A hospital group wants doctors and relatives to reach patients on isolation wards without entering the room. It needs a wheeled video-call robot that carries a tablet to the bedside. A remote user drives it, sees the floor ahead, talks with a patient in bed or a nurse standing beside it, and reads a skin temperature without contact. Ward staff must be able to stop it, wheel it away with the power off, lift it over an obstacle, and wipe it down with disinfectant after each room. It must sense people, furniture and downward steps. An emergency stop must still work if one part of its circuit fails.

The hospital's own technicians repair it with hand tools. The maker is a small equipment firm that cuts, bends, welds, machines and prints in plastic. Its suppliers offer moulding, casting, forging, extrusion, gears, coatings, circuit boards and electronic modules.

| Need | Target or limit |
|---|---|
| Volume | 40 a year |
| Parts and making | €3,000 each; all tooling under €5,000 |
| Width, length | at most 400, 500 mm |
| Middle of the screen | 1,000 to 1,250 mm above the floor |
| Mass | at most 18 kg |
| Screen tilt | at least 30° up and 10° down; stays put without power |
| Tablet, given | 10.1 inch, 152 x 254 x 8 mm |
| Instrument clipped to the tablet | 0.2 kg |
| Speed | at least 0.7 m/s |
| Stop from full speed | within 350 mm, level or down a ramp, also by the emergency stop |
| Floors | 1:12 ramps; 12.7 mm thresholds bevelled 1:2 |
| Stability | stands when leaned 10° any way |
| Running time | 6 h at a mean 35 W |
| Rough lifting | 300 N at its grip or under the screen's support; 150 N at the screen |
| Slap on the emergency stop | 150 N |

The designer's answer:

**1. What the ward asks of a tall, light machine**

I budget 15 kg, or 147 N, with the centre of mass 237 mm high and 90 mm behind the drive axle. Both are estimates until a robot is weighed.
- A 1:12 ramp takes 147/12 = 12 N.
- The drive wheels carry 147 x 163/253 = 95 N. A 1:2 bevel then takes 95 x 0.447 = 42 N, or 1.6 N·m per wheel.
- For rough handling I let one wheel take 300 N, twice the weight, with 180 N sideways at the tread.

**2. Three wheels on the floor, two rollers above it**

Two driven wheels and a rear caster turn on the spot and always touch the floor. A second caster in front would lift the drive wheels at a threshold unless something were sprung. Instead, two 16 mm rollers hang 14 mm clear, 77 mm ahead of the axle. They pass a 12.7 mm threshold and catch a forward nod at about 11°.

Two acetal glides beside the caster do the same sideways. They touch at atan(19/93), about 12°, before the 14° at which the robot falls. On a threshold crossed at a slant, one wheel climbs 12.7 mm and the glide opposite sinks by 93 x 12.7/231 = 5 mm. At 14 mm, like the rollers, it would strike; at 19 mm it clears by 1.2 mm.

The packs stand behind the axle so that braking doesn't lift the caster: it stays down to 147 x 90/237 = 56 N.

**3. Drives that fit between the wheels**

A motor is 96 mm long and a bearing housing 38 mm. In line they need 134 mm a side, and there are 99 mm from the middle to the bracket's face. So each motor lies 60 mm behind its axle and drives it by a 15:30 toothed belt.

The 30 W gearmotor turns at 215 rpm. With the belt and a 150 mm wheel that gives 0.84 m/s; the drive is rated at 0.8. Each wheel has 1.5 N·m rated and 4 N·m peak. The ramp needs 0.46 N·m and the bevel 1.6.

The 12 mm axle runs in two 6001 bearings, so the gearbox carries no wheel load. Under both rough-handling forces it sees (300 x 36.5 + 180 x 75)/129 = 190 MPa where the keyway starts, about half the yield of C45 bar.

**4. Stopping by the motors, and where that isn't enough**

The controller limits braking to 42 N, below the 56 N that lifts the caster. From 0.8 m/s that is 15 x 0.64/(2 x 42) = 0.11 m on the level, and 0.16 m down the ramp. The front cliff sensors see the floor 255 mm ahead of the drive axle.

The emergency stop has two contacts. One drops a relay that lays the motors on a braking resistor; the other opens a transistor in series. The resistor brakes with 40 N at 0.8 m/s, falling with speed, so on the level it alone stops the robot in 15 x 0.8/50 = 0.24 m. Further relays then short the motors. A switch on the tail opens both motors for pushing.

Down a ramp, or with a stuck relay, this falls short: spring-applied brakes that close when either contact opens must replace the resistor, with a hand release for pushing. At 42 N in all they need 0.16 m plus closing time; at their strongest they must stay below the 56 N that lifts the caster, and their mass and current are to be worked out. The relays that short the motors must wait until these brakes have slowed it: a short brakes with 12/0.04 = 300 N per m/s, so above 56/300 = 0.19 m/s it lifts the caster, and down a ramp about 0.35 m/s is now left.

**5. A tube that carries the head, and covers that hide it**

A fixed mast puts the middle of the screen at 1,124 mm, so no lift is needed. From 1.2 m away, 15° down and 35° up aim the screen from 0.80 to 1.96 m.

Covers that carried the load would save the tube. But a 62 mm nylon shell of 2.5 mm wall, even unsplit, is about nine times softer than a 35 mm square aluminium tube of 2 mm wall. The tube wins. I allow half the robot's weight square to the mast at the head, more than it takes to pick the robot up when it lies on the floor: 75 N x 0.93 m = 70 N·m, or 41 MPa at the tube's 20 mm cable hole before the local peak. Of the mast's covers, only the lower back one is built for outside loads, from the handle and the emergency stop, and passes them to the tube at two M4 screws.

The tube stands in a welded steel socket. Four M6 bolts with sleeves press it into one corner, so stock tolerances leave no wobble.

**6. A head that stays put but gives way**

A belt or plain gear would need a brake to hold the head without power. A single-start worm has a lead angle of 3.6°, below the friction angle of about 6°, and holds by itself. The head, 70 mm out, and the instrument, 200 mm out at the very worst, need about 0.7 + 0.4 = 1.1 N·m. The motor gives 0.16 x 36 x 0.37 = 2.1 N·m.

A lift of 150 N at the foot of a head tilted fully up gives 21 N·m, which would put 21/0.018 = 1,170 N on the teeth of a rigidly fixed wheel. The wheel therefore sits on a tolerance ring that slips at 4.5 N·m, which limits the tooth force to 4.5/0.018 = 250 N. Hardened pins stop the arms 2° past each end of travel.

**7. Skins for 40 robots a year**

Moulded shells would be cheaper each, but the tooling limit doesn't stretch to a set of large moulds. The shells are sintered in PA12, which needs no tooling or draft, and painted so that they wipe clean. Base walls are 3.5 mm and mast covers 2.5 mm. Grey trims and strips are bonded to the rear pieces and lap the front ones, so the front pieces come off.

**8. Power, sensing and leads**

One 25.6 V, 5 Ah pack lasts 128/35 = 3.7 h. Two give 256/35 = 7.3 h, or 6.2 h at 85 % of capacity.

Tablet, computer, converters, USB hub, cameras, laser scanner, sonars and infrared thermometer are bought. Three small circuit boards are made. Five leads rise inside the mast tube, and two cross the tilt joint near its axis. The front shell carries no leads.

**Making**
- Chassis, brackets, trays, deck and head plate: laser-cut, bent where needed. Steel low down keeps the centre of mass low; the deck and head plate are aluminium.
- Axles, wheels, housings, spacers, glides, worm and tilt shaft: turned.
- Gear frame: milled, with each pair of bearing seats bored in one pass.
- Worm wheel: bronze, hobbed.
- Mast and socket tubes: sawn and drilled.
- Shells, covers and head caps: sintered.

**Assembly and service**
1. Bolt the socket to the chassis. Add the drives with tensioned belts, rollers, glides, resistor, lights and front sensors.
2. Add the deck and boards, then the mast, caster and packs.
3. Build the tilt gear on the bench and drop it into the tube.
4. Close the mast covers, then fit the head plate and back, tablet and caps.
5. Slide on the tail shell and plug in its five leads. Add the front shell, then the wheels.
6. For service, take off the wheels and slide the front shell forward. Boards and belts lie open.

**Check against the brief**

| Target | Verdict |
|---|---|
| 40 a year | met: no piece needs a mould |
| Cost | not costed; sintered shells, laser-cut sheet and bought modules serve it; to be costed with the new brakes before release |
| Width, length | met: 323, 434 mm |
| Screen height | met: 1,124 mm |
| Mass | 15 kg estimated; to be weighed |
| Tilt | met: 35° up, 15° down; the worm holds it |
| Tablet | met: pocket cut to its size |
| Instrument | met: 1.1 of 2.1 N·m |
| Speed | met: 0.8 m/s |
| Stop | powered: 0.11 m level, 0.16 m on the ramp; both to be tested. Emergency: 0.24 m level, to be tested; missed on the ramp, where it slows within about 0.29 m but then creeps |
| Ramp, threshold | torque suffices, rollers clear by 1.3 mm, glides by 1.2 mm at a slant, on new tyres, whose wear limit is to be worked out; grip on wet floors to be tested |
| Stability | about 14° sideways with the caster at its worst: atan(60/237), and the glides touch at about 12°; to be tested |
| Running time | 6.2 h worked out without the new brakes; missed if they add more than 256 x 0.85/6 - 35 = 1.3 W to the mean; to be tested |
| Lifting | missed at the handle, which is too tight for a gloved hand and hangs the robot nose-down; strength to be tested at handle, neck and head |
| Slap on the stop | to be tested |
| Emergency stop with one fault | either contact alone cuts the drive power; missed if the relay sticks: the resistor doesn't brake, and it rolls up to 0.8 x 0.5 = 0.4 m on the level, or 0.4 + 12/15 x 0.5²/2 = 0.5 m down a ramp, before the motors are shorted; the stopping distance is to be tested |
| People, furniture, steps | scanner, sonars and range finder, to be tested on bed rails and table edges; cliff sensors see 255 mm ahead, and the ramp stop takes 160 |
| Floor view, skin temperature | camera and thermometer are fitted; field of view and reading error to be tested |
| Wheeling away | tail switch frees the motors; push to be measured |
| Disinfectant | paint to be tested; speaker holes lead to the bare speakers and arm slots into the neck, and their sealing is to be worked out |

Trade-offs, and what must change:
- With the power off on a 1:12 ramp, the shorted motors let it creep at up to about 0.04 m/s; the spring-applied brakes must hold it there.
- A sideways push of 147 x 60/1,200 = 7 N at head height starts to tip it. The two glides beside the caster catch it at about 12°, before the 14° at which it falls; with its weight then about 80 mm inside the line from wheel to glide, it still stands only 147 x 80/1,200 = 10 N, to be tested. A label on the head's back warns against leaning on it, but that is no cure: wheels and glides must stand wider, for which the width limit leaves 400 - 323 = 77 mm.
- The handle leaves only about 20 mm for fingers, and the robot hangs from it nose-down by 20 to 30°. It must sit higher on the mast, so that the robot hangs straighter, and leave room for a gloved hand; the cover that then carries it is to be worked out.
- Tilted fully down, the head's foot closes on the mast. The slipping ring and the weight of head and instrument limit the squeeze to (4.5 + 1.1)/0.133 = 42 N.
- Lifting by the head's foot can load the stop pins to about 310 MPa, near the yield of plain steel pins, so they are hardened.

**Still unsafe on ramps and easily tipped**

The model that follows lacks the spring-applied brakes, the higher handle and the wider stance; all three hold up its release.

design.py (build123d, millimetres) builds the pieces and their assembly, and ends with product, the parts list, where each made piece names the folder of its shop programs. Its other words: bodies: what moves as one, the first standing still; joins: how the copies of a body hold; joints: a tree, each at 0 in the pose drawn; couples: gears, screws, belts and cables; rolls: how it runs on the floor; cables: drawn only; order: each copy with the way it comes from, and how far; show: about six seconds of the product at work; along: threaded on before the wire is fixed; yearly: how many are made in a year; spec: the ratings, loads, sizes and flows of such a product; drives: what moves each axis; tools: tool points with their payload. Part 1 of 5:

FILE: design.py
"""Hospital telepresence robot: two driven wheels, a caster, a leaning mast and a tilting tablet head.

It faces -Y; +X is its left. The wheel axis lies over the origin.
"""
import functools
import math
from bisect import bisect
from itertools import accumulate

from build123d import *


# ---------------------------------------------------------------- stock and fasteners
PLATE, BRACKET, SHEET, THIN, ARM_T = 4.76, 3.04, 1.9, 1.52, 7.94
BEND_R = {BRACKET: 3.2, SHEET: 2, THIN: 2}
PITCH = {2.5: 0.45, 3: 0.5, 4: 0.7, 5: 0.8, 6: 1.0}
CLEAR = {2.2: 2.7, 2.5: 2.9, 3: 3.4, 4: 4.5, 5: 5.5, 6: 6.6}
PILOT = 1.7  # for 2.2 mm tapping screws in nylon
INSERT_L, LEAD_IN = {3: 4, 4: 6}, 0.3
FLANGED = {3: (4, 6.4, 0.8, 5.6), 4: (5.6, 8, 1, 7)}  # flanged inserts: body, flange, its thickness, length
WELD_NUT = (10, 5, 8, 0.7)  # DIN 929 M6: across flats, height, spigot, its length
CLINCH = {3: (4.2, 6.3, 1.5), 4: (5.4, 7.9, 2), 5: (6.4, 8.7, 2), 6: (8.7, 11, 4)}  # self-clinching nuts: hole, body, height
GRIP, SLIDE = 0.01, 0.03  # a shaft over size in a bearing, and under size in a hub
SIDES = (1, -1)  # left, right
UP, DOWN, LEFT, RIGHT, BACK, AHEAD = (0, 0, 1), (0, 0, -1), (1, 0, 0), (-1, 0, 0), (0, 1, 0), (0, -1, 0)

# ---------------------------------------------------------------- base skin
# Rows: height, half width, front, rear, widest line, fullness in front, fullness behind.
BASE_ROWS = [
    (27, 150, -93, 294, 40, 3.4, 2.0),
    (60, 150, -107, 321, 34, 3.9, 2.05),
    (95, 149, -113, 315, 28, 4.3, 2.2),
    (130, 147, -102, 277, 24, 4.3, 2.3),
    (160, 143, -82, 247, 24, 4.2, 2.3),
    (183, 131, -61, 224, 32, 3.9, 2.15),
    (208, 103, -24, 201, 61, 3.3, 2.15),
    (235, 70, 27, 179, 95, 2.6, 2.2),
    (259, 47, 68, 169, 118, 2.2, 2.2),
]
SKIRT_Z, FOOT_Z, MAST_Y = BASE_ROWS[0][0], BASE_ROWS[-1][0], BASE_ROWS[-1][4]
BASE_WALL, SEAM = 3.5, 0.2
SPLIT_LINE = [(118.5, 264), (112, 213), (107, 172), (105, 148), (86, 120), (86, 54), (124, 52), (124, 20)]  # (y, z) between the shells, under the trims
TRIM_LINE = [(127, 264), (119, 212), (115, 170), (145, 138), (198, 70), (212, 20), (140, 20), (128, 45), (55, 48),
             (55, 92), (69, 109), (98, 151), (100, 175), (105, 215), (110.5, 264)]
TRIM_DEPTH, TRIM_PROUD, BOND, LAP = 1.2, 0.4, 0.03, 0.3  # a trim is bonded to the rear piece and laps the front one with play
MOUTH_Y, MOUTH_Z, LIP_Y = -93, 64, -95  # the groove across the nose
SCANNER_AT, SCANNER_HEAD, SCANNER_BASE, SCANNER_SCREW = (0, -85.5, 92), (35, 21), (38.6, 22), 23.4  # it hangs by its foot, and its head looks out of the groove
SCAN_SLIT, SHELF_T = (152, 6, 55.5), 4  # width, height, middle; the cliff sensors look out at its ends
# The cliff sensors see the floor 255 ahead of the axle and 195 behind the caster; from 0.8 m/s the drives stop in 115, and in 160 down a 1:12 ramp
CLIFF_FRONT, CLIFF_TOE, CLIFF_DIP, CLIFF_REAR, CLIFF_REAR_DIP = (70.5, -80.5, 61), 22, 18, (0, 304, 56), 25
CLIFF_EYE, CLIFF_SCREWS, EYE_PLAY, SCANNER_PLAY = (8, 8), [(0, 10), (0, -10)], 0.8, 1.5
CARRIER_Y, CARRIER_HALF, CARRIER_TOP, CARRIER_FOOT, CARRIER_WAY = (-64, -60), 72, 84, (36, -54), 10  # it holds scanner and front cliff sensors on the chassis
TAIL_TIES, TIE_BRIDGE, SENSOR_CABLE = [(36, 82), (34, 122), (24, 172)], (5, 10, 4, 1.8), 2.5  # (x, z) on the tail's wall; width, length, height, web
TAIL_SONAR_AT, TAIL_SONAR_RISE = (0, 318.4, 82), 12
SKIRT_NOTCH = (58, 38, 6)  # half width, top, corner: it keeps the skirt 68 from the caster's swivel, and the wheel sweeps 63
FRONT_LEDGES, TAIL_LEDGES, LEDGE_H = [(94, -69), (130, 102)], [(125, 136), (105, 186)], 10
COLLAR_Z, COLLAR_H, COLLAR_SCREW, COLLAR_REAR, COLLAR_GRIP = 244, 20, (28, 70), (170, 231), 5.5
COLLAR_HOLE, COLLAR_POCKET, COLLAR_BOSS = 4.5, 8.5, 12  # the shells float 0.75 each way on the collar's screws
SWITCH_AT, SWITCH_WAY = (0, 198.5, 212.5), (0, 0.76, 0.65)
JACK_AT, JACK_WAY = (-69, 227, 161.5), (-0.42, 0.62, 0.66)
FREEWHEEL_AT, PANEL_PROUD = (52, 188), 1  # (x, z) on the tail
PANEL_HOLE, PANEL_T, PANEL_PAD = 16.2, 5.5, 25  # 16 mm panel standard

# ---------------------------------------------------------------- wheels and drives (x from the middle, on the left side)
WHEEL_D, RIM_D, RIM_BORE, TYRE_X, TYRE_W = 150, 130, 122, 136, 21
AXLE_Z = WHEEL_D / 2
ARCH_R, WELL_X, WELL_WALL = AXLE_Z + 4, 132, 2.5
DISC_D, DISC_X, CAP_D, CAP_SEAT, DISC_PCD, DISC_HOLE, DISC_SEAT = 137, 160.5, 64, 154.5, 50, 30, 156.5
HOOK_L, PRY_SLOT = 9.5, (6, 2, 0.8)  # for a screwdriver under a snapped edge: width, reach each way, depth
HUB_D, HUB_X = 28, (127, 141)
AXLE_D, AXLE_END, AXLE_HEAD, KEY_W, KEY_X = 12, 140, (15.5, 3), 4, (110, 138)
BEARING_6001, BEARING_6800 = (12, 17.1, 28, 8), (10, 12.9, 19, 5)  # bore, inner ring, outside, width
BEARING_FLANGE = (21, 1)  # F6800
BRACKET_X, BRACKET_Y, BRACKET_TOP, BRACKET_TOE = 99, (-32, 88), 106, 63
BEARING_X = (65, 91)
HOUSING_X, HOUSING_D, HOUSING_PILOT, HOUSING_FLANGE, HOUSING_PCD = 61, 36, 33, (53, 7), 44
CIRCLIP, END_PLAY = (29.4, 1.3), 0.2  # groove for DIN 472 28
PULLEY_X, PULLEY_W, BELT_W, BELT_PITCH, BELT_T = 108, 11, 9, 5, 1.7  # HTD 5M
BIG_TEETH, SMALL_TEETH, MOTOR_Y = 30, 15, 60  # the small pulley and the belt leave a driver room at all four motor screws
MOTOR_D, MOTOR_L, MOTOR_PILOT, MOTOR_PCD, MOTOR_SHAFT, TENSION = 42, 96, 25, 35, (8, 27), 2
PULLEY_SET_X = 123.5
DRIVE_SCREWS = [(x, y) for x in (71, 84) for y in (-22, 80)]

# ---------------------------------------------------------------- chassis and what stands on it
CHASSIS_TOP = 38
CHASSIS_UNDER = CHASSIS_TOP - PLATE
CHASSIS_LINE = [(55, -86), (100, -75), (115, -66), (127, -54), (127, 76), (136, 86), (136, 122), (126, 160), (110, 200), (94, 228)]
CASTER_Y, CASTER_D, CASTER_TRAIL, CASTER_HOLES, CASTER_BAY, CASTER_PLATE = 228, 75, 25, 46, 66, (60, 2.5)
BRIDGE_TOP, BRIDGE_X, BRIDGE_Y, BRIDGE_TOE, BRIDGE_NOSE = 103, 67, (182, 220), 95, [(59, 238), (33, 261)]
BRIDGE_SCREWS = [(87, 189), (87, 211)]
CASTER_TOP = BRIDGE_TOP - BRACKET
ROLLER_D, ROLLER_W, ROLLER_X, ROLLER_Y, ROLLER_Z = 16, 12, 76, -77, 22
ROLLER_TOE, ROLLER_FOOT, ROLLER_NOSE, ROLLER_HOLE = 25, (14, 40), 5.5, 5.1  # the bracket's foot trails the axle
ROLLER_SCREW, ROLLER_PITCH = 18, 13
GLIDE_AT, GLIDE_D, GLIDE_CLEAR, GLIDE_SEAT = (98, 205), 16, 19, 3.2  # beside the caster, they catch a sideways tip
BATTERY, BATTERY_AT, BATTERY_OUTLET = (80, 68, 106), (73, 135), (-27, -22)
TRAY_W, TRAY_LIP, TRAY_PLAY, CLAMP_W, CLAMP_SCREW, CLAMP_EAR = 56, 16, 0.5, 24, 39.5, (20, 45)  # the ears: width, reach
PAD_T, PAD_GAP, PAD_W, PAD_Y = 3, 2, 12, 20
BATTERY_Z = CHASSIS_TOP + THIN + PAD_GAP
LIGHT_FRONT, LIGHT_SIDE, LIGHT_TURN = (0, -76), (104, 132), 18
LIGHT_L, LIGHT_SECTION, LIGHT_LEAD, LEAD_HOLE = (120, 84), (8, 3.5), 4, 7
FLANGE_LINE, FLANGE_HOLES = [(48, -48), (48, -9), (29, -9), (29, 48)], [(40, -40), (20, 40)]  # it is narrow between the packs
SOCKET_TUBE, SOCKET_WALL, SOCKET_R, SOCKET_WINDOW = 44.45, 3, 5, 16
DECK_Z, DECK_LINE = 113, [(121, -72), (121, 91), (102, 91), (92, 85)]
REAR_PILLAR, FRONT_PILLAR, MIDDLE_PILLAR = (114, 85), (114, -38), (0, 25)
MOTOR_GROMMET, SIGNAL_GROMMET = (34, 70), (72, -52)
TIE_Z, TIE_LANE = 92, 4.2  # the light leads are tied to the rear pillars, behind them
RESISTOR_AT, RESISTOR, RESISTOR_FOOT, RESISTOR_TAG = (0, -15), (49, 29, 15), 2.5, 36
RESISTOR_HOLES = [(19.85, 10.7), (-19.85, -10.7)]  # the 50 W housing's pattern, 39.7 x 21.4
BOARD_T, STANDOFF_H, BOARD_INSET = 1.6, 10, 4
BOARD_Z = DECK_Z + STANDOFF_H
DRIVE_BOARD, ON_DRIVE_BOARD = ((-62, 62), (-60, 40)), Location((14, -4, BOARD_Z), (0, 0, -90))
POWER_BOARD, ON_POWER_BOARD = ((-33, 33), (-42, 42)), Location((-84, 38, BOARD_Z), (0, 0, 180))
COMPUTER_AT, COMPUTER_HOLES = (88, 34), [(x, y) for x in (-24.5, 24.5) for y in (-19, 39)]  # Raspberry Pi pattern, 58 x 49; its ports look ahead
COMPUTER_USB, COMPUTER_LAN, COMPUTER_PORTS = (-19, -1), 17.75, -45  # Raspberry Pi 4: 9, 27 and 45.75 from the HDMI edge
CONVERTER_AT, HEAD_CONVERTER_AT, CONVERTER_SCREW = (-89, -54), (-89, -21), 24
HUB, HUB_AT, HUB_EAR, HUB_EAR_T, PORT_PITCH, PORT_Z = (90, 40, 20), (0, 222), 51, 2, 18, 11  # the USB hub stands on the caster bridge
USB_A, USB_C = ((12, 4.5, 9), (16, 8, 24)), ((8.4, 2.6, 6.5), (12, 6.5, 20))  # shell and grip of a plug: width, height, length
RJ45, RJ45_LATCH = ((11.7, 6.6, 14), (13, 9, 22)), (3.2, 5.6, 0.8, 0.6)  # IEC 60603-7; the latch: width, top, thickness, barb
# Sockets, in the frame of their board.
DRIVE_EDGE, DRIVE_FRONT, DRIVE_REAR, POWER_REAR, POWER_SIDE = -53.5, -33.5, 35, 34, -27
DRIVE_SOCKETS = {
    "resistor": (-51, 0), "freewheel": (-5, -51), "right motor": (-42, DRIVE_EDGE), "left motor": (42, DRIVE_EDGE),
    **{name: (x, DRIVE_FRONT) for name, x in (("supply", -20), ("tilt motor", 0), ("stop", 20))},
    **{name: (x, DRIVE_REAR) for name, x in (("rear cliff", -47), ("rear sonar", -35.5), ("range finder", -22), ("tilt encoder", -8.5),
                                             ("front sonar", 3.5), ("thermometer", 16.5), ("computer", 30.5), ("front cliffs", 45.5))},
}
POWER_SOCKETS = {
    "right battery": (10, -34), "left battery": (-8, -34), "converter": (26, -13), "head": (26, -25),
    **{name: (x, POWER_REAR) for name, x in (("charger", -15), ("switch", 0), ("drives", 17))},
    **{name: (POWER_SIDE, y) for name, y in (("front light", -26), ("left light", -16), ("right light", -6))},
}

# ---------------------------------------------------------------- mast (its own frame: Z up the mast from its foot)
LEAN = 3
LEAN_SLOPE = math.tan(math.radians(LEAN))
MAST = Location((0, MAST_Y, FOOT_Z), (-LEAN, 0, 0))
SOCKET_Z = (CHASSIS_TOP + PLATE - FOOT_Z) / math.cos(math.radians(LEAN))
SOCKET_Y = MAST_Y + (CHASSIS_TOP + PLATE - FOOT_Z) * LEAN_SLOPE
MAST_ROWS = [
    (-6, 47.5, -50.5, 51.5, 0, 2.2, 2.2),
    (72, 40, -43, 43, 0, 2.2, 2.2),
    (172, 34.5, -37, 37, 0, 2.2, 2.2),
    (256, 31.5, -34, 35, 0, 2.2, 2.2),
    (340, 30, -32, 35, 0, 2.2, 2.2),
    (420, 29, -30, 35, 0, 2.25, 2.25),
    (525, 28, -28.5, 35, 0, 2.3, 2.3),
    (630, 27.5, -28, 35, 0, 2.3, 2.3),
    (720, 27, -28, 33, 0, 2.35, 2.35),
    (850, 26.5, -28, 28, 0, 2.4, 2.4),
]
COVER_WALL = 2.5
COVER_SPLIT = 268  # the covers are sintered in two lengths
LOWER_BOLTS, UPPER_BOLTS = (72, 250), (300, 510, 625)
# A cover screw clamps metal only: washer, sleeve, the tube's front wall and the insert's flange. The back cover lies between tube and washer.
COVER_SLEEVE, COVER_WASHER, COLLAR_SLEEVE = (5.3, 8, 40), (4.3, 12, 1), (5.3, 8, 35)  # bore, outside, length
COVER_HOLE, COVER_FLOAT, COVER_BOSS = 5, 1, {-1: 12, 1: 17}
# The mast stands on the flange in the right front corner of its socket. Each bolt's sleeve passes freely through the tube's near wall and presses the far wall on to the socket.
SOCKET_SLEEVE, SLEEVE_WAY, WALL_HOLE = (6.4, 14, 35), 15, 7
CROSS_BOLTS = [(Vector(BACK), -198), (Vector(BACK), -106), (Vector(LEFT), -180), (Vector(LEFT), -124)]  # the side of the head, height
EARTH_Z, RIVET_NUT = -80, (6, 9, 0.8, 10)  # the tube's earth point; body, flange, its thickness, length
STRIP_TOP, STRIP_W = 802, (16, 7.5)
MAST_SEAM = (805, 0.8, 0.5)  # the groove round the top of the mast: height, width, depth
TUBE, TUBE_WALL, TUBE_R, TUBE_TOP = 34.925, 2, 3, 827
SOCKET_TOP, COLLAR_BOLT = -92, -25
SOCKET_SHIFT, TUBE_INSIDE = SOCKET_TUBE / 2 - SOCKET_WALL - TUBE / 2, TUBE / 2 - TUBE_WALL
BOLT_SEAT = COVER_SLEEVE[2] - TUBE_INSIDE
CABLE_HOLE, CABLE_HOLES = 20, ((1, -64), (-1, 712))  # behind at the foot, in front at the top
# Blisters, in rows from the face inward: depth, half width, lower end, upper end, fullness.
POD_AT, POD_TILT = (0, -63, 134), 11.5
POD_ROWS = [(0, 15, -84, 78, 3.4), (1, 17.3, -87, 82, 3.4), (4, 19.3, -90, 88, 3.4), (11, 21.5, -92, 100, 3.4),
            (22, 24, -94, 110, 3.3), (36, 28, -98, 114, 3.2), (56, 30, -106, 116, 3.1)]
SONAR_AT, SONAR_PITCH, SONAR_D, SONAR_SEAT, SONAR_SCREWS = -24, 25, 16, 12.5, [(8, 21), (-8, -21)]
RANGER_AT, RANGER_WINDOW, RANGER_SEAT, RANGER_SCREW = 31, (16, 25), 8, 18
HANDLE_LINE, HANDLE_R, HANDLE_W, HANDLE_EDGE = [(24, 94), (76, 112), (76, 218), (20, 227)], (0, 18, 14, 0), 22, 6  # the carrying handle, (y, z)
HANDLE_SLOT, HANDLE_SLOT_R = [(10, 118), (59, 126), (59, 206), (10, 208)], (0, 8, 8, 0)
HANDLE_WEB = 3  # inside the cover, from one bolt's boss to the other
NOSE_AT = (0, -53.5, 664)
NOSE_ROWS = [(0, 14.5, -11.5, 11.5, 6), (1, 16, -13, 13, 6), (4, 16.5, -13.5, 14.5, 5.5), (12, 17, -13.8, 22, 4.5),
             (20, 18, -14.5, 36, 3.6), (28, 19.5, -17, 60, 3), (42, 21, -22, 76, 2.8)]
NOSE_LENS, NOSE_LENS_D, NOSE_SEAT = 12, 8, -9.5
EYE_AT, EYE_BOSS, EYE_HOLE, EYE_WALL, EYE_CAN = (0, -33, 599), (13, 23, 9), 4.5, 1.5, (8.2, 7)  # the thermometer's boss: face, foot, height
POD_BLEND, NOSE_BLEND, EYE_BLEND, HANDLE_BLEND, STOP_BLEND = 8, 5, 2, 3, 4
STOP_Z, STOP_Y, STOP_BOSS, STOP_HEAD, STOP_RING = 35, 72, (32, 48, 36), 30, (28, 4)  # the boss: face, foot, height
STOP_HOLE, STOP_NOTCH, STOP_PANEL = 22.3, (3.2, 24.1), 3  # IEC 60947-5-1 D22, with its notch against turning

# ---------------------------------------------------------------- tilt gear (its own frame: on the tilt axis, leaning with the mast)
MODULE, WHEEL_TEETH, WORM_D, WHEEL_W, BACKLASH, FLANK = 1, 36, 16, 8, 0.08, 20
LEAD, LEAD_ANGLE = math.pi * MODULE, math.degrees(math.atan(MODULE / WORM_D))
WHEEL_R = MODULE * WHEEL_TEETH / 2 / math.cos(math.radians(LEAD_ANGLE))
WORM_Y, TILT_HEIGHT = 26.1, 864
WORM_PHASE = WHEEL_R * math.radians(LEAN)  # where a tooth of the wheel stands in the worm
GEAR = MAST * Location((0, -WORM_Y, TILT_HEIGHT))
TILT_AT = GEAR.position
TILT_RANGE, OVERRUN = (-35, 15), 2  # forward is positive; the stop pins stand that far past each end, in front just short of the mast
FRAME_HALF, FRAME_FRONT, FRAME_TOP, FRAME_CHIN, FRAME_R = 15.3, -13, 21.1, -21, 5
SHOULDER_Z, SPIGOT_Z, SPIGOT_R, SPIGOT_BORE, SPIGOT_RECESS = TUBE_TOP - TILT_HEIGHT, -61, 2, 15, (24, 3)
FRAME_STEP = 17.5
FRAME_BACK = WORM_Y + FRAME_STEP
SLOT_W, SLOT_Y, WINDOW_Y, WINDOW_HALF = 16, 13.5, 22, 15.5
WORM_BEARING_Z, WORM_HALF, WORM_END, WORM_SET_Z, WORM_TAIL, WORM_BORE = 16, 9, -59.5, -55.5, 9.8, (4, 9.5)
SPIGOT_SCREW_Z, CORNER_PITCH, TILT_MOTOR_SCREW, GEAR_PLATE = -47, 22.4, 8.5, 30
SHAFT_D, SHAFT_COLLAR, SHAFT_SQUARE, WHEEL_HUB, MAGNET = 10, 12.6, 8, 17, (6, 3)
# The wheel sits on a tolerance ring that slips at 4.5 N m: a head that is lifted or forced swings to its stop pins, and the teeth see 250 N at most.
SLIP_GROOVE, SLIP_W, SLIP_PRESS = 8.5, 12, 0.04
SHAFT_SEAT = SHAFT_D + GRIP
TILT_BEARING_X = FRAME_HALF + 1 - BEARING_6800[3]
ARM_X, ARM_HUB, ARM_NECK, ARM_END, ARM_SCREW_Z = 16.8, 11, 8, 17, 11
SHAFT_HALF = ARM_X + ARM_T
STOP_R, STOP_PIN, STOP_DEPTH = 15.5, 5, 7
SHIELD_IN, SHIELDS = 20, [(36, 75), (28, -75)]  # sectors over and under an arm, which fill its slot at every tilt: radius, angle
CLIP_PILLAR, CLIP_REACH, CLIP_T, CLIP_RISE, HEAD_CABLE = 10, 6, 1.6, 2.3, 3
SENSOR_BOARD, SENSOR_X, SENSOR_POSTS = (-8, 23, -14, 14), FRAME_HALF + 12, [(18.5, 9.5), (18.5, -9.5)]
SOUND_SCREWS, HOUSING_SCREWS, HOUSING_GRIP = [(9, 6), (-9, 6)], [(9, -13), (-9, -13)], 5
NECK_RIB, CHIN_RIB = 3, ((9, 14), -1)  # ribs under the housing's bosses, and two that bear under the frame's chin: x, rear end

# ---------------------------------------------------------------- neck housing (upright, about the tilt axis)
NECK = Location(TILT_AT)
NECK_LINE, NECK_CORNERS = [(-23, -53), (78, -25), (78, 39), (-23, 57)], (16, 14, 14, 24)
NECK_HALF, NECK_EDGE, NECK_WALL, NECK_SEAM = 46, 11, 2.5, 17
GRILLE_AT, GRILLE_D, GRILLE_HOLE, SPEAKER_D, SPEAKER_Z = (26, 5), 54, 48, 40, -2.5
ARM_GAP, LEAD_X, LEAD_SLOT, LEAD_TOP = 0.8, 9.5, 3.8, 31  # no gap here takes a child's finger
LID_SCREW, LID_TAB = (22, 9), 75.3

# ---------------------------------------------------------------- head (its own frame: the middle of the tablet's face)
HEAD_AT = Vector(0, 65, 1124)
HEAD = Location(HEAD_AT)
TABLET, TABLET_R, DISPLAY = (152, 8, 254), 8, (136, 218)
BACK_Y, BACK_HALF, BACK_LEDGE, HEAD_WALL = (10, 21), (74, 126), 9, 2.5
PLATE_HALF, PLATE_Y, PLATE_SCREWS = (52, 45), 15, [(x * 44, z * 37) for x in SIDES for z in SIDES]
ARM_REACH, ARM_Z = TILT_AT.Y - HEAD_AT.Y - PLATE_Y - SHEET, TILT_AT.Z - HEAD_AT.Z
ARM_SCREWS = [(x * (ARM_X + ARM_T / 2), ARM_Z + z * ARM_SCREW_Z) for x in SIDES for z in SIDES]
CAP_HALF, CAP_Z, CAP_R, TURRET_HALF, TURRET_TOP, TURRET_R = 86, (111.5, 141), 18, 49, 174, 8
FACE_Y, FACE_SEAT, FACE_WINDOW, CAP_BACK = -3.4, -1.6, (66, 124), 23.7
LENS_Z, LENS_D, CAMERA_SEAT, CAMERA_SCREWS = 154, 15, 17, [(14, 14), (-14, -14)]
FACE_SCREWS = [(x * 42, 166.5) for x in SIDES] + [(x * 81, 117) for x in SIDES]
FOOT_HALF, FOOT_CAP_Z, FOOT_R = 83, (-134, -111.5), 14
CAP_SCREW = (55, 118)
CAP_EAR, KEY_NOTCH = (79, 14, 96), (70, 3, 87)  # the caps' ears beside the head back: outside, front, end; the notch at the tablet's keys: inside, depth, lower end
PAD_X, PAD_SIZE = 69.5, (8, 170)
LABEL, LABEL_Z = (70, 30, 0.2), 75
LEAD_Y, ANCHOR_Z, ANCHOR_W, ANCHOR_BACK = 12.3, 80, 4, 16  # the head's cables are tied to two bridges


# ================================================================ helpers for features
def block(x, y, z, mode=Mode.ADD):
    """A box between two values on each axis."""
    with Locations([tuple((a + b) / 2 for a, b in (x, y, z))]):
        Box(*(abs(b - a) for a, b in (x, y, z)), mode=mode)


def post(at, along, d, length, mode=Mode.ADD):
    """A cylinder that starts at a point."""
    with Locations(Plane(at, z_dir=along)):
        Cylinder(d / 2, length, align=(Align.CENTER, Align.CENTER, Align.MIN), mode=mode)


def bore(at, along, d, depth):
    post(at, along, d, depth, Mode.SUBTRACT)


def drilled(at, along, d, depth):
    """A blind hole with the drill's point."""
    bore(at, along, d, depth)
    with Locations(Plane(Vector(at) + Vector(along).normalized() * depth, z_dir=along)):
        Cone(d / 2, 0, 0.3 * d, align=(Align.CENTER, Align.CENTER, Align.MIN), mode=Mode.SUBTRACT)


def tapped(at, along, size, depth):
    """A blind thread, drilled two pitches deeper."""
    drilled(at, along, size - PITCH[size], depth + 2 * PITCH[size])
    bore(at, along, size, depth)


def lead_in(at, along, d, size=LEAD_IN):
    """The chamfer on a bore's mouth."""
    with Locations(Plane(at, z_dir=along)):
        Cone(d / 2 + size, d / 2 - size, 2 * size, align=(Align.CENTER, Align.CENTER, Align.MIN), mode=Mode.SUBTRACT)


def outline(points, plane=Plane.XY, radius=0):
    """A sketch of a polygon, with one radius for all corners or one for each."""
    with BuildSketch(plane) as sketch:
        with BuildLine():
            Polyline(*points, close=True)
        make_face()
        for (u, v), r in zip(points, radius if isinstance(radius, (tuple, list)) else [radius] * len(points)):
            if r:
                fillet(sketch.vertices().sort_by_distance((u, v, 0))[0], r)
    return sketch.sketch


def turned(points, mode=Mode.ADD):
    """A profile of (radius, z) revolved about Z."""
    revolve(outline(points, Plane.XZ), Axis.Z, mode=mode)


def across(points, x0, x1, radius=0, mode=Mode.ADD):
    """A profile of (y, z) drawn out from x0 to x1."""
    extrude(outline(points, Plane.YZ.offset(x0), radius), x1 - x0, dir=LEFT, mode=mode)


def folded(spine, thickness, plane):
    """The section of a bent sheet about its middle line."""
    with BuildSketch(plane) as sketch:
        with BuildLine():
            FilletPolyline(*spine, radius=BEND_R[thickness] + thickness / 2)
        trace(line_width=thickness)
    return sketch.sketch


def mirrored(half):
    """A symmetric polygon from its half on the positive side."""
    return [*half, *[(-u, v) for u, v in reversed(half)]]


def insert_hole(at, along, size):
    bore(at, along, size + 1, INSERT_L[size] + 2)


def flanged_hole(at, along, size):
    """The flange of the insert lies flush."""
    body, flange, thick, length = FLANGED[size]
    bore(at, along, body, length + 1.5)
    bore(at, along, flange + 0.2, thick)


def ring(inside, outside, z0, z1, edge=0):
    """The profile of a sleeve with broken edges."""
    a, b = inside / 2, outside / 2
    if not edge:
        return [(a, z0), (b, z0), (b, z1), (a, z1)]
    return [(a + edge, z0), (b - edge, z0), (b, z0 + edge), (b, z1 - edge), (b - edge, z1), (a + edge, z1), (a, z1 - edge), (a, z0 + edge)]


def both(points):
    """Points on the left side, then their twins on the right."""
    return [(side * x, y) for side in SIDES for x, y in points]


def square(pitch, x=0, y=0):
    return [(x + i * pitch / 2, y + j * pitch / 2) for i in SIDES for j in SIDES]


def circle_of(diameter, count, start=0):
    return [(diameter / 2 * math.cos(a), diameter / 2 * math.sin(a)) for a in (math.radians(start + 360 * k / count) for k in range(count))]


def facing(at, way):
    """The place of a piece whose +Z points along way."""
    return Location(Plane(at, z_dir=way))


def seen_from(place, *points):
    return [(place * Location(tuple(p))).position for p in points]


# ================================================================ lofted skins
def row_at(rows, z):
    """A row between the given ones, on curves that never overshoot them."""
    rates = [[(v - u) / (b[0] - a[0]) for u, v in zip(a, b)] for a, b in zip(rows, rows[1:])]
    slopes = [rates[0], *([2 * p * q / (p + q) if p * q > 0 else 0 for p, q in zip(a, b)] for a, b in zip(rates, rates[1:])), rates[-1]]
    k = min(max(bisect([r[0] for r in rows], z) - 1, 0), len(rows) - 2)
    h = rows[k + 1][0] - rows[k][0]
    t = (z - rows[k][0]) / h
    return [(1 + 2 * t) * (1 - t) ** 2 * a + t * (1 - t) ** 2 * h * p + t * t * (3 - 2 * t) * b + t * t * (t - 1) * h * q
            for a, b, p, q in zip(rows[k], rows[k + 1], slopes[k], slopes[k + 1])]


def section(z, half, front, rear, widest, n_front, n_rear, spans=20):
    """A closed outline of two superellipses, as a left and a right spline."""
    fine = []
    for k in range(-200, 201):
        c, s = math.cos(k * math.pi / 400), abs(math.sin(k * math.pi / 400))
        end, n = (front, n_front) if k < 0 else (rear, n_rear)
        r = (abs(c) ** n + s ** n) ** (-1 / n)
        fine.append(Vector(half * c * r, widest + (end - widest) * s * r, z))
    run = [0, *accumulate((b - a).length for a, b in zip(fine, fine[1:]))]
    step = run[-1] / spans
    spots = [(bisect(run, step * k) - 1, step * k) for k in range(1, spans)]
    left = [Vector(0, front, z), *(fine[i] + (fine[i + 1] - fine[i]) * ((s - run[i]) / (run[i + 1] - run[i])) for i, s in spots), Vector(0, rear, z)]
    right = [Vector(-p.X, p.Y, p.Z) for p in reversed(left)]
    return Wire([Edge.make_spline(points, [Vector(way * step, 0, 0), Vector(-way * step, 0, 0)], parameters=list(range(spans + 1)), scale=False)
                 for points, way in ((left, 1), (right, -1))])


def lofted(rows, wall, heights):
    """The solid through the rows, set in by wall."""
    wires = []
    for z in heights:
        row, low, high = (row_at(rows, z + step) for step in (0, -1, 1))
        for i, way in ((1, -1), (2, 1), (3, -1)):
            row[i] += way * wall * math.hypot(1, (high[i] - low[i]) / 2)
        wires.append(section(*row))
    return Solid.make_loft(wires)


def steps(start, end, count):
    return [start + (end - start) * k / count for k in range(count + 1)]


@functools.cache
def base_skin(wall=0):
    past = 1 if wall > 0 else 0
    return lofted(BASE_ROWS, wall, steps(SKIRT_Z - past, FOOT_Z + past, 15))


@functools.cache
def mast_skin(wall, start, end):
    return lofted(MAST_ROWS, wall, steps(start, end, 7))


def blister(rows, wall, plane):
    """A pod that grows out of the mast: the plane lies on its face and looks inward."""
    full = [(d, half, low, high, (low + high) / 2, n, n) for d, half, low, high, n in rows]
    if wall:
        full = [row_at(full, d) for d in (wall, *(r[0] for r in rows[3:]))]
        full = [(d, half - wall, low + wall, high - wall * (1 if k == 0 else 2), mid, n, m) for k, (d, half, low, high, mid, n, m) in enumerate(full)]
    depth = full[-1][0] - full[0][0]
    return lofted(full, 0, [full[0][0] + depth * t ** 1.7 for t in steps(0, 1, 9)]).moved(Location(plane))


POD = Plane(POD_AT, x_dir=RIGHT, z_dir=(0, math.cos(math.radians(POD_TILT)), -math.sin(math.radians(POD_TILT))))
NOSE = Plane(NOSE_AT, x_dir=RIGHT, z_dir=BACK)


@functools.cache
def neck_skin(wall=0):
    with BuildPart() as skin:
        with BuildSketch(Plane.YZ):
            add(outline(NECK_LINE, radius=NECK_CORNERS))
            if wall:
                offset(amount=-wall)
        extrude(amount=NECK_HALF - wall, both=True)
        ends = skin.faces().sort_by(Axis.X)
        fillet(ends[0].edges() + ends[-1].edges(), NECK_EDGE - wall)
    return skin.part


# ================================================================ chassis
CLAMP_SCREWS = [(x, y + way * CLAMP_SCREW) for x, y in both([BATTERY_AT]) for way in SIDES]
LONG_PILLARS, SHORT_PILLARS = both([REAR_PILLAR]) + both([FRONT_PILLAR]) + [MIDDLE_PILLAR], both([(HUB_EAR, HUB_AT[1])])
RESISTOR_SCREWS = [(RESISTOR_AT[0] + x, RESISTOR_AT[1] + y) for x, y in RESISTOR_HOLES]
ROLLER_HOLES = [(ROLLER_SCREW, (sum(ROLLER_FOOT) + j * ROLLER_PITCH) / 2) for j in SIDES]
ROLLER_SCREWS = both([(ROLLER_X + x, ROLLER_Y + y) for x, y in ROLLER_HOLES])
SOCKET_SCREWS = [(x, SOCKET_Y + y) for x, y in both(FLANGE_HOLES)]
GLIDE_SCREWS = both([GLIDE_AT])
CHASSIS_THREADS = {4: CLAMP_SCREWS + ROLLER_SCREWS + GLIDE_SCREWS + LONG_PILLARS + both(BRIDGE_SCREWS), 3: RESISTOR_SCREWS}
SHELL_SCREWS, CARRIER_SCREWS = both(FRONT_LEDGES) + both(TAIL_LEDGES), both([CARRIER_FOOT])
SIDE_LIGHTS = [Location((side * LIGHT_SIDE[0], LIGHT_SIDE[1], CHASSIS_UNDER), (0, 0, 90 + side * LIGHT_TURN)) for side in SIDES]
SIDE_LEADS = [(place * Location((LIGHT_LEAD - LIGHT_L[1] / 2, 0, 0))).position for place in SIDE_LIGHTS]
FRONT_LEAD = Vector(LIGHT_LEAD - LIGHT_L[0] / 2, LIGHT_FRONT[1], CHASSIS_UNDER)


def make_chassis():
    with BuildPart() as part:
        with BuildSketch():
            add(outline(mirrored(CHASSIS_LINE), radius=4))
            with Locations((0, CASTER_Y)):
                Circle(CASTER_BAY, mode=Mode.SUBTRACT)
            holes = [(CLEAR[5], both(DRIVE_SCREWS)), (CLEAR[4], SHELL_SCREWS + CARRIER_SCREWS), (CLINCH[6][0], SOCKET_SCREWS),
                     (LEAD_HOLE, [(p.X, p.Y) for p in (*SIDE_LEADS, FRONT_LEAD)]), *CHASSIS_THREADS.items()]
            for d, places in holes:
                with Locations(places):
                    Circle(d / 2, mode=Mode.SUBTRACT)
        extrude(amount=PLATE)
    return part.part


BRIDGE_SPINE = [(-x, z) for x, z in mirrored([(BRIDGE_TOE, BRACKET / 2), (BRIDGE_X + BRACKET / 2, BRACKET / 2),
                                              (BRIDGE_X + BRACKET / 2, BRIDGE_TOP - CHASSIS_TOP - BRACKET / 2)])]


def make_caster_bridge():
    """A hat over the caster's bay; the origin is on the swivel axis, at the chassis."""
    front, rear, nose = BRIDGE_Y[0] - CASTER_Y, BRIDGE_Y[1] - CASTER_Y, BRIDGE_NOSE[-1][1] - CASTER_Y
    top = BRIDGE_TOP - CHASSIS_TOP
    with BuildPart() as part:
        extrude(folded(BRIDGE_SPINE, BRACKET, Plane.XZ.offset(-front)), nose - front, dir=BACK)
        plan = mirrored([(BRIDGE_TOE, front), (BRIDGE_TOE, rear), (BRIDGE_NOSE[0][0], rear), *((x, y - CASTER_Y) for x, y in BRIDGE_NOSE)])
        extrude(outline(plan, radius=4), top, dir=UP, mode=Mode.INTERSECT)
        for x, y in both(BRIDGE_SCREWS):
            bore((x, y - CASTER_Y, 0), UP, CLEAR[4], BRACKET)
        for x, y in SHORT_PILLARS:
            bore((x, y - CASTER_Y, top), DOWN, CLINCH[4][0], BRACKET)
        for x, y in square(CASTER_HOLES):
            bore((x, y, top), DOWN, CLINCH[5][0], BRACKET)
    return part.part


ROLLER_DROP = CHASSIS_UNDER - ROLLER_Z
ROLLER_SPINE = [(ROLLER_TOE, -BRACKET / 2), (BRACKET / 2, -BRACKET / 2), (BRACKET / 2, -ROLLER_DROP - ROLLER_NOSE)]


def make_left_roller_bracket():
    """The origin is under the chassis, over the axle, on the face that the roller runs on."""
    (start, end), bend, low = ROLLER_FOOT, -BRACKET - BEND_R[BRACKET], -ROLLER_DROP - ROLLER_NOSE
    with BuildPart() as part:
        extrude(folded(ROLLER_SPINE, BRACKET, Plane.XZ), end + 1, both=True)
        side = [(start, 1), (start, bend - 0.2), (-ROLLER_NOSE, bend - 0.2), (-ROLLER_NOSE, low), (end, low), (end, 1)]
        across(side, -1, ROLLER_TOE + 1, (0, 0, 5, 5, 4, 0), Mode.INTERSECT)
        bore((0, 0, -ROLLER_DROP), LEFT, ROLLER_HOLE, BRACKET)
        for x, y in ROLLER_HOLES:
            bore((x, y, 0), DOWN, CLEAR[4], BRACKET)
    return part.part


def make_right_roller_bracket():
    with BuildPart() as part:
        add(make_left_roller_bracket())
        mirror(about=Plane.YZ, mode=Mode.REPLACE)
    return part.part


ROLLER_RING = (6.2, ROLLER_D, 0.5)  # bore, outside, chamfer


def make_roller():
    with BuildPart() as part:
        turned(ring(*ROLLER_RING[:2], 0, ROLLER_W - 0.6, ROLLER_RING[2]))
    return part.part


def make_tip_glide():
    """The origin is under the chassis, and Z points down; its screw's head is sunk."""
    height = CHASSIS_UNDER - GLIDE_CLEAR
    with BuildPart() as part:
        revolve(outline(ring(CLEAR[4], GLIDE_D, 0, height), Plane.XZ, (0, 0, 3, 0)), Axis.Z)
        bore((0, 0, height), DOWN, 8.4, height - GLIDE_SEAT)
    return part.part


def cradle_spine(thickness):
    x = BATTERY[0] / 2 + TRAY_PLAY + thickness / 2
    return [(-x, TRAY_LIP), (-x, thickness / 2), (x, thickness / 2), (x, TRAY_LIP)]


def cradle(width, thickness):
    """A cross: two lips beside the pack, and two flat ears for its pillars."""
    w, side, ear, reach = BATTERY[0], width / 2, CLAMP_EAR[0] / 2, CLAMP_EAR[1]
    with BuildPart() as part:
        extrude(folded(cradle_spine(thickness), thickness, Plane.XZ), reach, both=True)
        plan = mirrored([(ear, -reach), (ear, -side), (w, -side), (w, side), (ear, side), (ear, reach)])
        extrude(outline(plan, radius=[3, 3, 0, 0, 3, 3] * 2), TRAY_LIP, dir=UP, mode=Mode.INTERSECT)
        for way in SIDES:
            bore((0, way * CLAMP_SCREW, 0), UP, CLEAR[4], thickness)
    return part.part


def make_battery_tray():
    return cradle(TRAY_W, THIN)


def make_battery_clamp():
    """It lies upside down on the pack."""
    return cradle(CLAMP_W, SHEET)


def pad(width, length):
    with BuildPart() as part:
        with BuildSketch():
            RectangleRounded(width, length, 2)
        extrude(amount=PAD_T)
    return part.part


def make_battery_pad():
    return pad(BATTERY[0] - 6, PAD_W)


def board_holes(edges):
    (x0, x1), (y0, y1) = edges
    return [(x, y) for x in (x0 + BOARD_INSET, x1 - BOARD_INSET) for y in (y0 + BOARD_INSET, y1 - BOARD_INSET)]


BOARD_POSTS = [(p.X, p.Y) for place, edges in ((ON_DRIVE_BOARD, DRIVE_BOARD), (ON_POWER_BOARD, POWER_BOARD)) for p in seen_from(place, *board_holes(edges))]
COMPUTER_POSTS = [(COMPUTER_AT[0] + x, COMPUTER_AT[1] + y) for x, y in COMPUTER_HOLES]
CONVERTER_SCREWS = [(x + side * CONVERTER_SCREW, y) for x, y in (CONVERTER_AT, HEAD_CONVERTER_AT) for side in SIDES]
DECK_HOLES = both([MOTOR_GROMMET]) + [SIGNAL_GROMMET]
STANDOFF_D = CLINCH[3][0]


def make_deck():
    with BuildPart() as part:
        with BuildSketch():
            add(outline(mirrored(DECK_LINE), radius=5))
            for d, places in ((CLEAR[4], LONG_PILLARS), (CABLE_HOLE, DECK_HOLES), (STANDOFF_D, BOARD_POSTS + COMPUTER_POSTS + CONVERTER_SCREWS)):
                with Locations(places):
                    Circle(d / 2, mode=Mode.SUBTRACT)
        extrude(amount=SHEET)
    return part.part


def bare_board(edges):
    (x0, x1), (y0, y1) = edges
    with BuildPart() as part:
        with BuildSketch():
            add(outline([(x0, y0), (x1, y0), (x1, y1), (x0, y1)], radius=3))
            with Locations(board_holes(edges)):
                Circle(1.6, mode=Mode.SUBTRACT)
        extrude(amount=BOARD_T)
    return part.part


def make_drive_board():
    return bare_board(DRIVE_BOARD)


def make_power_board():
    return bare_board(POWER_BOARD)


# ================================================================ wheel drives (turned pieces: Z points away from the robot's middle)
BRACKET_SPINE = [(BRACKET_TOE - BRACKET_X, BRACKET / 2), (BRACKET / 2, BRACKET / 2), (BRACKET / 2, BRACKET_TOP - CHASSIS_TOP)]
HOUSING_HOLES, MOTOR_HOLES = circle_of(HOUSING_PCD, 4, 45), circle_of(MOTOR_PCD, 4)


def make_left_bracket():
    """The origin is at the chassis, under the axle, on the face that carries motor and housing."""
    height = AXLE_Z - CHASSIS_TOP
    with BuildPart() as part:
        extrude(folded(BRACKET_SPINE, BRACKET, Plane.XZ.offset(-BRACKET_Y[0])), BRACKET_Y[1] - BRACKET_Y[0], dir=BACK)
        fillet(part.edges().filter_by(Axis.X).group_by(Axis.Z)[-1], 12)
        fillet(part.edges().filter_by(Axis.Z).group_by(Axis.X)[0], 4)
        with BuildSketch(Plane.YZ):
            with Locations((0, height)):
                Circle(HOUSING_PILOT / 2 + 0.15)
                with Locations(HOUSING_HOLES):
                    Circle(CLEAR[4] / 2)
            with Locations((MOTOR_Y, height)):
                SlotCenterToCenter(TENSION, MOTOR_PILOT + 0.3)
                SlotCenterToCenter(MOTOR_PCD + TENSION, CLEAR[4])
                with Locations(MOTOR_HOLES[1::2]):
                    SlotCenterToCenter(TENSION, CLEAR[4])
        extrude(amount=BRACKET, mode=Mode.SUBTRACT)
        for x, y in DRIVE_SCREWS:
            bore((x - BRACKET_X, y, 0), UP, CLINCH[5][0], BRACKET)
    return part.part


def make_right_bracket():
    with BuildPart() as part:
        add(make_left_bracket())
        mirror(about=Plane.YZ, mode=Mode.REPLACE)
    return part.part


GROOVE_Z, HOUSING_LIP = BEARING_X[0] - END_PLAY - BRACKET_X, (24, 3)


def make_bearing_housing():
    """The origin is on the face that seats on the bracket."""
    seat, end, (flange, thick), (lip, top) = BEARING_6001[2] / 2, HOUSING_X - BRACKET_X, HOUSING_FLANGE, HOUSING_LIP
    with BuildPart() as part:
        turned([(seat + 0.5, end), (HOUSING_D / 2 - 0.5, end), (HOUSING_D / 2, end + 0.5), (HOUSING_D / 2, -thick), (flange / 2, -thick), (flange / 2, 0),
                (HOUSING_PILOT / 2, 0), (HOUSING_PILOT / 2, top - 0.5), (HOUSING_PILOT / 2 - 0.5, top), (lip / 2, top), (lip / 2, 0), (seat, 0), (seat, end + 0.5)])
        turned(ring(2 * seat - 1, CIRCLIP[0], GROOVE_Z - CIRCLIP[1], GROOVE_Z), Mode.SUBTRACT)
        for x, y in HOUSING_HOLES:
            bore((x, y, 0), DOWN, 4, thick)
    return part.part


KEY_DEPTH, AXLE_THREAD = 2.5, 13  # DIN 6885
AXLE_SEAT, AXLE_SHANK, SEAT_L = AXLE_D + GRIP, AXLE_D - SLIDE, BRACKET_X - BEARING_X[0]


def make_axle():
    """The origin is on the shoulder of its head."""
    seat, r, end, (head, thick) = AXLE_SEAT / 2, AXLE_SHANK / 2, AXLE_END - BEARING_X[0], AXLE_HEAD
    with BuildPart() as part:
        turned([(0, -thick), (head / 2, -thick), (head / 2, 0), (seat, 0), (seat, SEAT_L), (r, SEAT_L + 0.5), (r, end - 0.5), (r - 0.5, end), (0, end)])
        with BuildSketch(Plane.YZ.offset(AXLE_D / 2 - KEY_DEPTH)):
            with Locations((0, sum(KEY_X) / 2 - BEARING_X[0])):
                SlotOverall(KEY_X[1] - KEY_X[0], KEY_W, rotation=90)
        extrude(amount=KEY_DEPTH, mode=Mode.SUBTRACT)
        tapped((0, 0, end), DOWN, 5, AXLE_THREAD)
    return part.part


SPACER = (AXLE_D + 0.2, AXLE_HEAD[0], 0.2)  # bore, outside, chamfer


def sleeve(profile):
    with BuildPart() as part:
        turned(profile)
    return part.part


def make_bearing_spacer():
    return sleeve(ring(*SPACER[:2], 0, BEARING_X[1] - BEARING_X[0] - BEARING_6001[3], SPACER[2]))


def make_pulley_spacer():
    return sleeve(ring(*SPACER[:2], 0, PULLEY_X - BRACKET_X, SPACER[2]))


WHEEL_BORE, HUB_KEYWAY = AXLE_D, AXLE_D / 2 + 1.8
DISC_SCREWS = circle_of(DISC_PCD, 3, 60)


def make_wheel():
    """The origin is on the inner end of the hub."""
    r, back, floor, rim = WHEEL_BORE / 2, TYRE_X - HUB_X[0], HUB_X[1] - HUB_X[0], TYRE_X + TYRE_W - HUB_X[0]
    with BuildPart() as part:
        turned([(r + LEAD_IN, 0), (HUB_D / 2 - 0.5, 0), (HUB_D / 2, 0.5), (HUB_D / 2, back), (RIM_D / 2 - 0.5, back), (RIM_D / 2, back + 0.5), (RIM_D / 2, rim - 0.5),
                (RIM_D / 2 - 0.5, rim), (RIM_BORE / 2 + 0.5, rim), (RIM_BORE / 2, rim - 0.5), (RIM_BORE / 2, floor), (r, floor), (r, LEAD_IN)])
        block((0, HUB_KEYWAY), (-KEY_W / 2, KEY_W / 2), (0, floor), Mode.SUBTRACT)
        for x, y in DISC_SCREWS:
            bore((x, y, floor), DOWN, 3, floor - back)
    return part.part


def hooks(hole, angles):
    """Snap arms that hang from z = 0 through a collar of that bore, and catch under it on ramps of 45 degrees that let go at about 20 N."""
    r = hole / 2 - 0.2
    profile = outline([(r - 1.2, 0.3), (r, 0.3), (r, 0.2 - HOOK_L), (r + 0.95, -HOOK_L - 0.75), (r + 0.95, -HOOK_L - 1), (r - 0.3, -HOOK_L - 3.1), (r - 1.2, -HOOK_L - 3.1)], Plane.XZ)
    arc = math.degrees(6 / r)
    for angle in angles:
        revolve(profile.rotate(Axis.Z, angle - arc / 2), Axis.Z, arc)


def make_wheel_disc():
    """The origin is on the seat of the hub cap."""
    edge, back, web = DISC_D / 2, TYRE_X + TYRE_W + 0.2 - CAP_SEAT, HUB_X[1] - CAP_SEAT
    spigot, hole, crown = RIM_BORE / 2 - 0.3, DISC_HOLE / 2, DISC_X - CAP_SEAT
    with BuildPart() as part:
        with BuildSketch(Plane.XZ):
            with BuildLine():
                Polyline((CAP_D / 2 + 0.25, crown), (CAP_D / 2 + 0.25, 0), (hole, 0), (hole, -2), (CAP_D / 2 + 2.25, -2), (CAP_D / 2 + 2.25, crown - 2.8),
                         (spigot - 2, back), (spigot - 2, back - 4), (spigot - 0.5, back - 4), (spigot, back - 3.5), (spigot, back), (edge, back), (edge, back + 1.4))
                RadiusArc((edge, back + 1.4), (CAP_D / 2 + 0.25, crown), -600)
            make_face()
        revolve(axis=Axis.Z)
        for x, y in DISC_SCREWS:
            post((x, y, -1), DOWN, 9.5, -1 - web)
            bore((x, y, 0), DOWN, CLEAR[3], -web)
    return part.part


def make_hub_cap():
    """Its three screws hold the disc too."""
    crown = DISC_X - CAP_SEAT
    with BuildPart() as part:
        with BuildSketch(Plane.XZ):
            with BuildLine():
                Polyline((0, crown + 1), (0, crown - 2), (DISC_PCD / 2 - 6, crown - 2), (DISC_PCD / 2 - 6, 0), (CAP_D / 2, 0), (CAP_D / 2, crown))
                TangentArc((0, crown + 1), (CAP_D / 2, crown), tangent=(1, 0))
            make_face()
        revolve(axis=Axis.Z)
        for x, y in DISC_SCREWS:
            bore((x, y, 0), UP, CLEAR[3], crown)
            bore((x, y, DISC_SEAT - CAP_SEAT), UP, 6.2, crown)
    return part.part


# ================================================================ base shells
def mouth(inset=0):
    across([(MOUTH_Y + inset, MOUTH_Z + inset), (LIP_Y + inset, SKIRT_Z - 3), (-130, SKIRT_Z - 3), (-130, MOUTH_Z + 4 + inset)], -170, 170, mode=Mode.SUBTRACT)

def beside_seam(far):
    """Keeps what lies between the shells' seam and that y."""
    with BuildSketch(Plane.YZ) as sketch:
        add(outline(SPLIT_LINE + [(far, SPLIT_LINE[-1][1]), (far, SPLIT_LINE[0][1])]))
        offset(amount=-LAP, kind=Kind.INTERSECTION)
    extrude(sketch.sketch, 170, both=True, mode=Mode.INTERSECT)


def rebate(play):
    """The shallow bed of both side trims."""
    with BuildPart() as part:
        with BuildSketch(Plane.YZ):
            add(outline(TRIM_LINE))
            offset(amount=SEAM, kind=Kind.INTERSECTION)
        extrude(amount=170, both=True)
        add(base_skin(TRIM_DEPTH + play), mode=Mode.SUBTRACT)
    return part.part


def ledges(places, mode):
    """Blocks on the inside of the skirt that stand on the chassis."""
    for x, y in both(places):
        side = math.copysign(1, x)
        reach = ((x - 7, x + 7), (y - 30, y + 7)) if y < 0 else ((x - 7 * side, x + 40 * side), (y - 8, y + 8))
        block(*reach, (CHASSIS_TOP, CHASSIS_TOP + LEDGE_H), mode)


def looking(at, toe, dip, roll=0):
    """The plane of a sensor that looks along its -Z: turned from ahead to the left by toe, and down by dip."""
    way = Vector(AHEAD).rotate(Axis.X, dip).rotate(Axis.Z, toe)
    return Plane(Location(Plane(at, x_dir=Vector(LEFT).rotate(Axis.Z, toe), z_dir=-way)) * Rotation(0, 0, roll))


FRONT_CLIFFS = [looking((side * CLIFF_FRONT[0], *CLIFF_FRONT[1:]), side * CLIFF_TOE, CLIFF_DIP) for side in SIDES]
REAR_CLIFF, REAR_SONAR = looking(CLIFF_REAR, 180, CLIFF_REAR_DIP, 90), looking(TAIL_SONAR_AT, 180, -TAIL_SONAR_RISE, 90)
SCANNER_SCREWS = both([(SCANNER_SCREW, SCANNER_AT[1])])


def on_the_tail(x, z):
    """The plane that touches the tail's skin there, and looks out of it."""
    def skin(u, v):
        _, half, _, rear, widest, _, n = row_at(BASE_ROWS, v)
        return Vector(u, widest + (rear - widest) * (1 - abs(u / half) ** n) ** (1 / n), v)
    level, rising = skin(x + 1, z) - skin(x - 1, z), skin(x, z + 1) - skin(x, z - 1)
    return Plane(skin(x, z), x_dir=level, z_dir=rising.cross(level))


FREEWHEEL = on_the_tail(*FREEWHEEL_AT).offset(PANEL_PROUD)
TIE_BRIDGES = [on_the_tail(x, z).offset(-BASE_WALL - TIE_BRIDGE[2]) for x, z in TAIL_TIES]  # on their tops


def tie_bridge():
    """The leads lie on z = 0, and a cable tie passes under its web."""
    width, length, height, web = TIE_BRIDGE
    with BuildPart() as part:
        block((-width / 2, width / 2), (-length / 2, length / 2), (0, height + 1.5))
        block((-width, width), (-2, 2), (web, height - 0.4), Mode.SUBTRACT)
    return part.part


def cliff_window(plane):
    bore(plane.origin, -plane.z_dir, CLIFF_EYE[0] + 2 * EYE_PLAY, 20)


def make_sensor_carrier():
    """A wall on two feet, with a shelf for the scanner and two posts behind each cliff sensor."""
    (y0, y1), shelf, half = CARRIER_Y, SCANNER_AT[2], SCANNER_SCREW + 5
    with BuildPart() as part:
        wall = mirrored([(CARRIER_HALF, CHASSIS_TOP), (CARRIER_HALF, CARRIER_TOP), (half, CARRIER_TOP), (half, shelf)])
        extrude(outline(wall, Plane.XZ.offset(-y0), (0, 4, 4, 0, 0, 4, 4, 0)), y1 - y0, dir=BACK)
        across([(SCANNER_AT[1] - 6, shelf), (y1, shelf), (y1, shelf + 2 * SHELF_T), (SCANNER_AT[1] - 6, shelf + 2 * SHELF_T)], -half, half, (0, 0, 3, 1))
        block((10 - half, half - 10), (SCANNER_AT[1] - 6, y1), (shelf + SHELF_T, shelf + 2 * SHELF_T), Mode.SUBTRACT)
        for x, y in SCANNER_SCREWS:
            bore((x, y, shelf), UP, PILOT, 6)
        for plane in FRONT_CLIFFS:
            for x, y in CLIFF_SCREWS:
                seat = plane.from_local_coords((x, y, BOARD_T))
                post(seat, plane.z_dir, 6, ((y0 + y1) / 2 - seat.Y) / plane.z_dir.Y)
                bore(seat, plane.z_dir, PILOT, 5.6)
            bore(plane.origin, plane.z_dir, CARRIER_WAY, 30)
        for x, y in CARRIER_SCREWS:
            block((x - 7, x + 7), (y1, y + 7), (CHASSIS_TOP, CHASSIS_TOP + LEDGE_H))
            across([(y1, CHASSIS_TOP + LEDGE_H), (y + 7, CHASSIS_TOP + LEDGE_H), (y1, CARRIER_TOP - 4)], x - 1.5, x + 1.5)
            flanged_hole((x, y, CHASSIS_TOP), UP, 4)
    return part.part


def make_front_shell():
    """No lead goes to it. With the wheels off it slides forward, past the axles, and bares boards and belts."""
    with BuildPart() as room:
        add(base_skin(BASE_WALL))
        mouth(BASE_WALL)
        ledges(FRONT_LEDGES, Mode.SUBTRACT)
        for side in SIDES:
            bore((side * (WELL_X - WELL_WALL), 0, AXLE_Z), (side, 0, 0), 2 * (ARCH_R + WELL_WALL), 40)
            bore((side * COLLAR_SCREW[0], COLLAR_SCREW[1], COLLAR_Z), UP, COLLAR_BOSS, 20)
    with BuildPart() as part:
        add(base_skin())
        beside_seam(-140)
        mouth()
        add(room.part, mode=Mode.SUBTRACT)
        add(rebate(LAP), mode=Mode.SUBTRACT)
        for side in SIDES:
            bore((side * WELL_X, 0, AXLE_Z), (side, 0, 0), 2 * ARCH_R, 40)
            bore((side * WELL_X, 0, AXLE_Z), (-side, 0, 0), HUB_D + 4, WELL_WALL)
            block((side * HUB_X[0], side * (AXLE_END + 1.5)), (0, ARCH_R + 10), (AXLE_Z - 9, AXLE_Z + 9), Mode.SUBTRACT)
            bore((side * COLLAR_SCREW[0], COLLAR_SCREW[1], COLLAR_Z), UP, COLLAR_HOLE, 20)
            bore((side * COLLAR_SCREW[0], COLLAR_SCREW[1], COLLAR_Z + COLLAR_GRIP), UP, COLLAR_POCKET, 20)
        with BuildSketch(Plane.XZ.offset(-SCANNER_AT[1])):
            with Locations((0, SCAN_SLIT[2])):
                SlotOverall(*SCAN_SLIT[:2])
        extrude(amount=15, mode=Mode.SUBTRACT)
        bore(Vector(SCANNER_AT) - Vector(0, 0, SCANNER_BASE[1]), DOWN, SCANNER_HEAD[0] + 2 * SCANNER_PLAY, SCANNER_HEAD[1] + SCANNER_PLAY)
        for plane in FRONT_CLIFFS:
            cliff_window(plane)
        for x, y in both(FRONT_LEDGES):
            flanged_hole((x, y, CHASSIS_TOP), UP, 4)
    return part.part
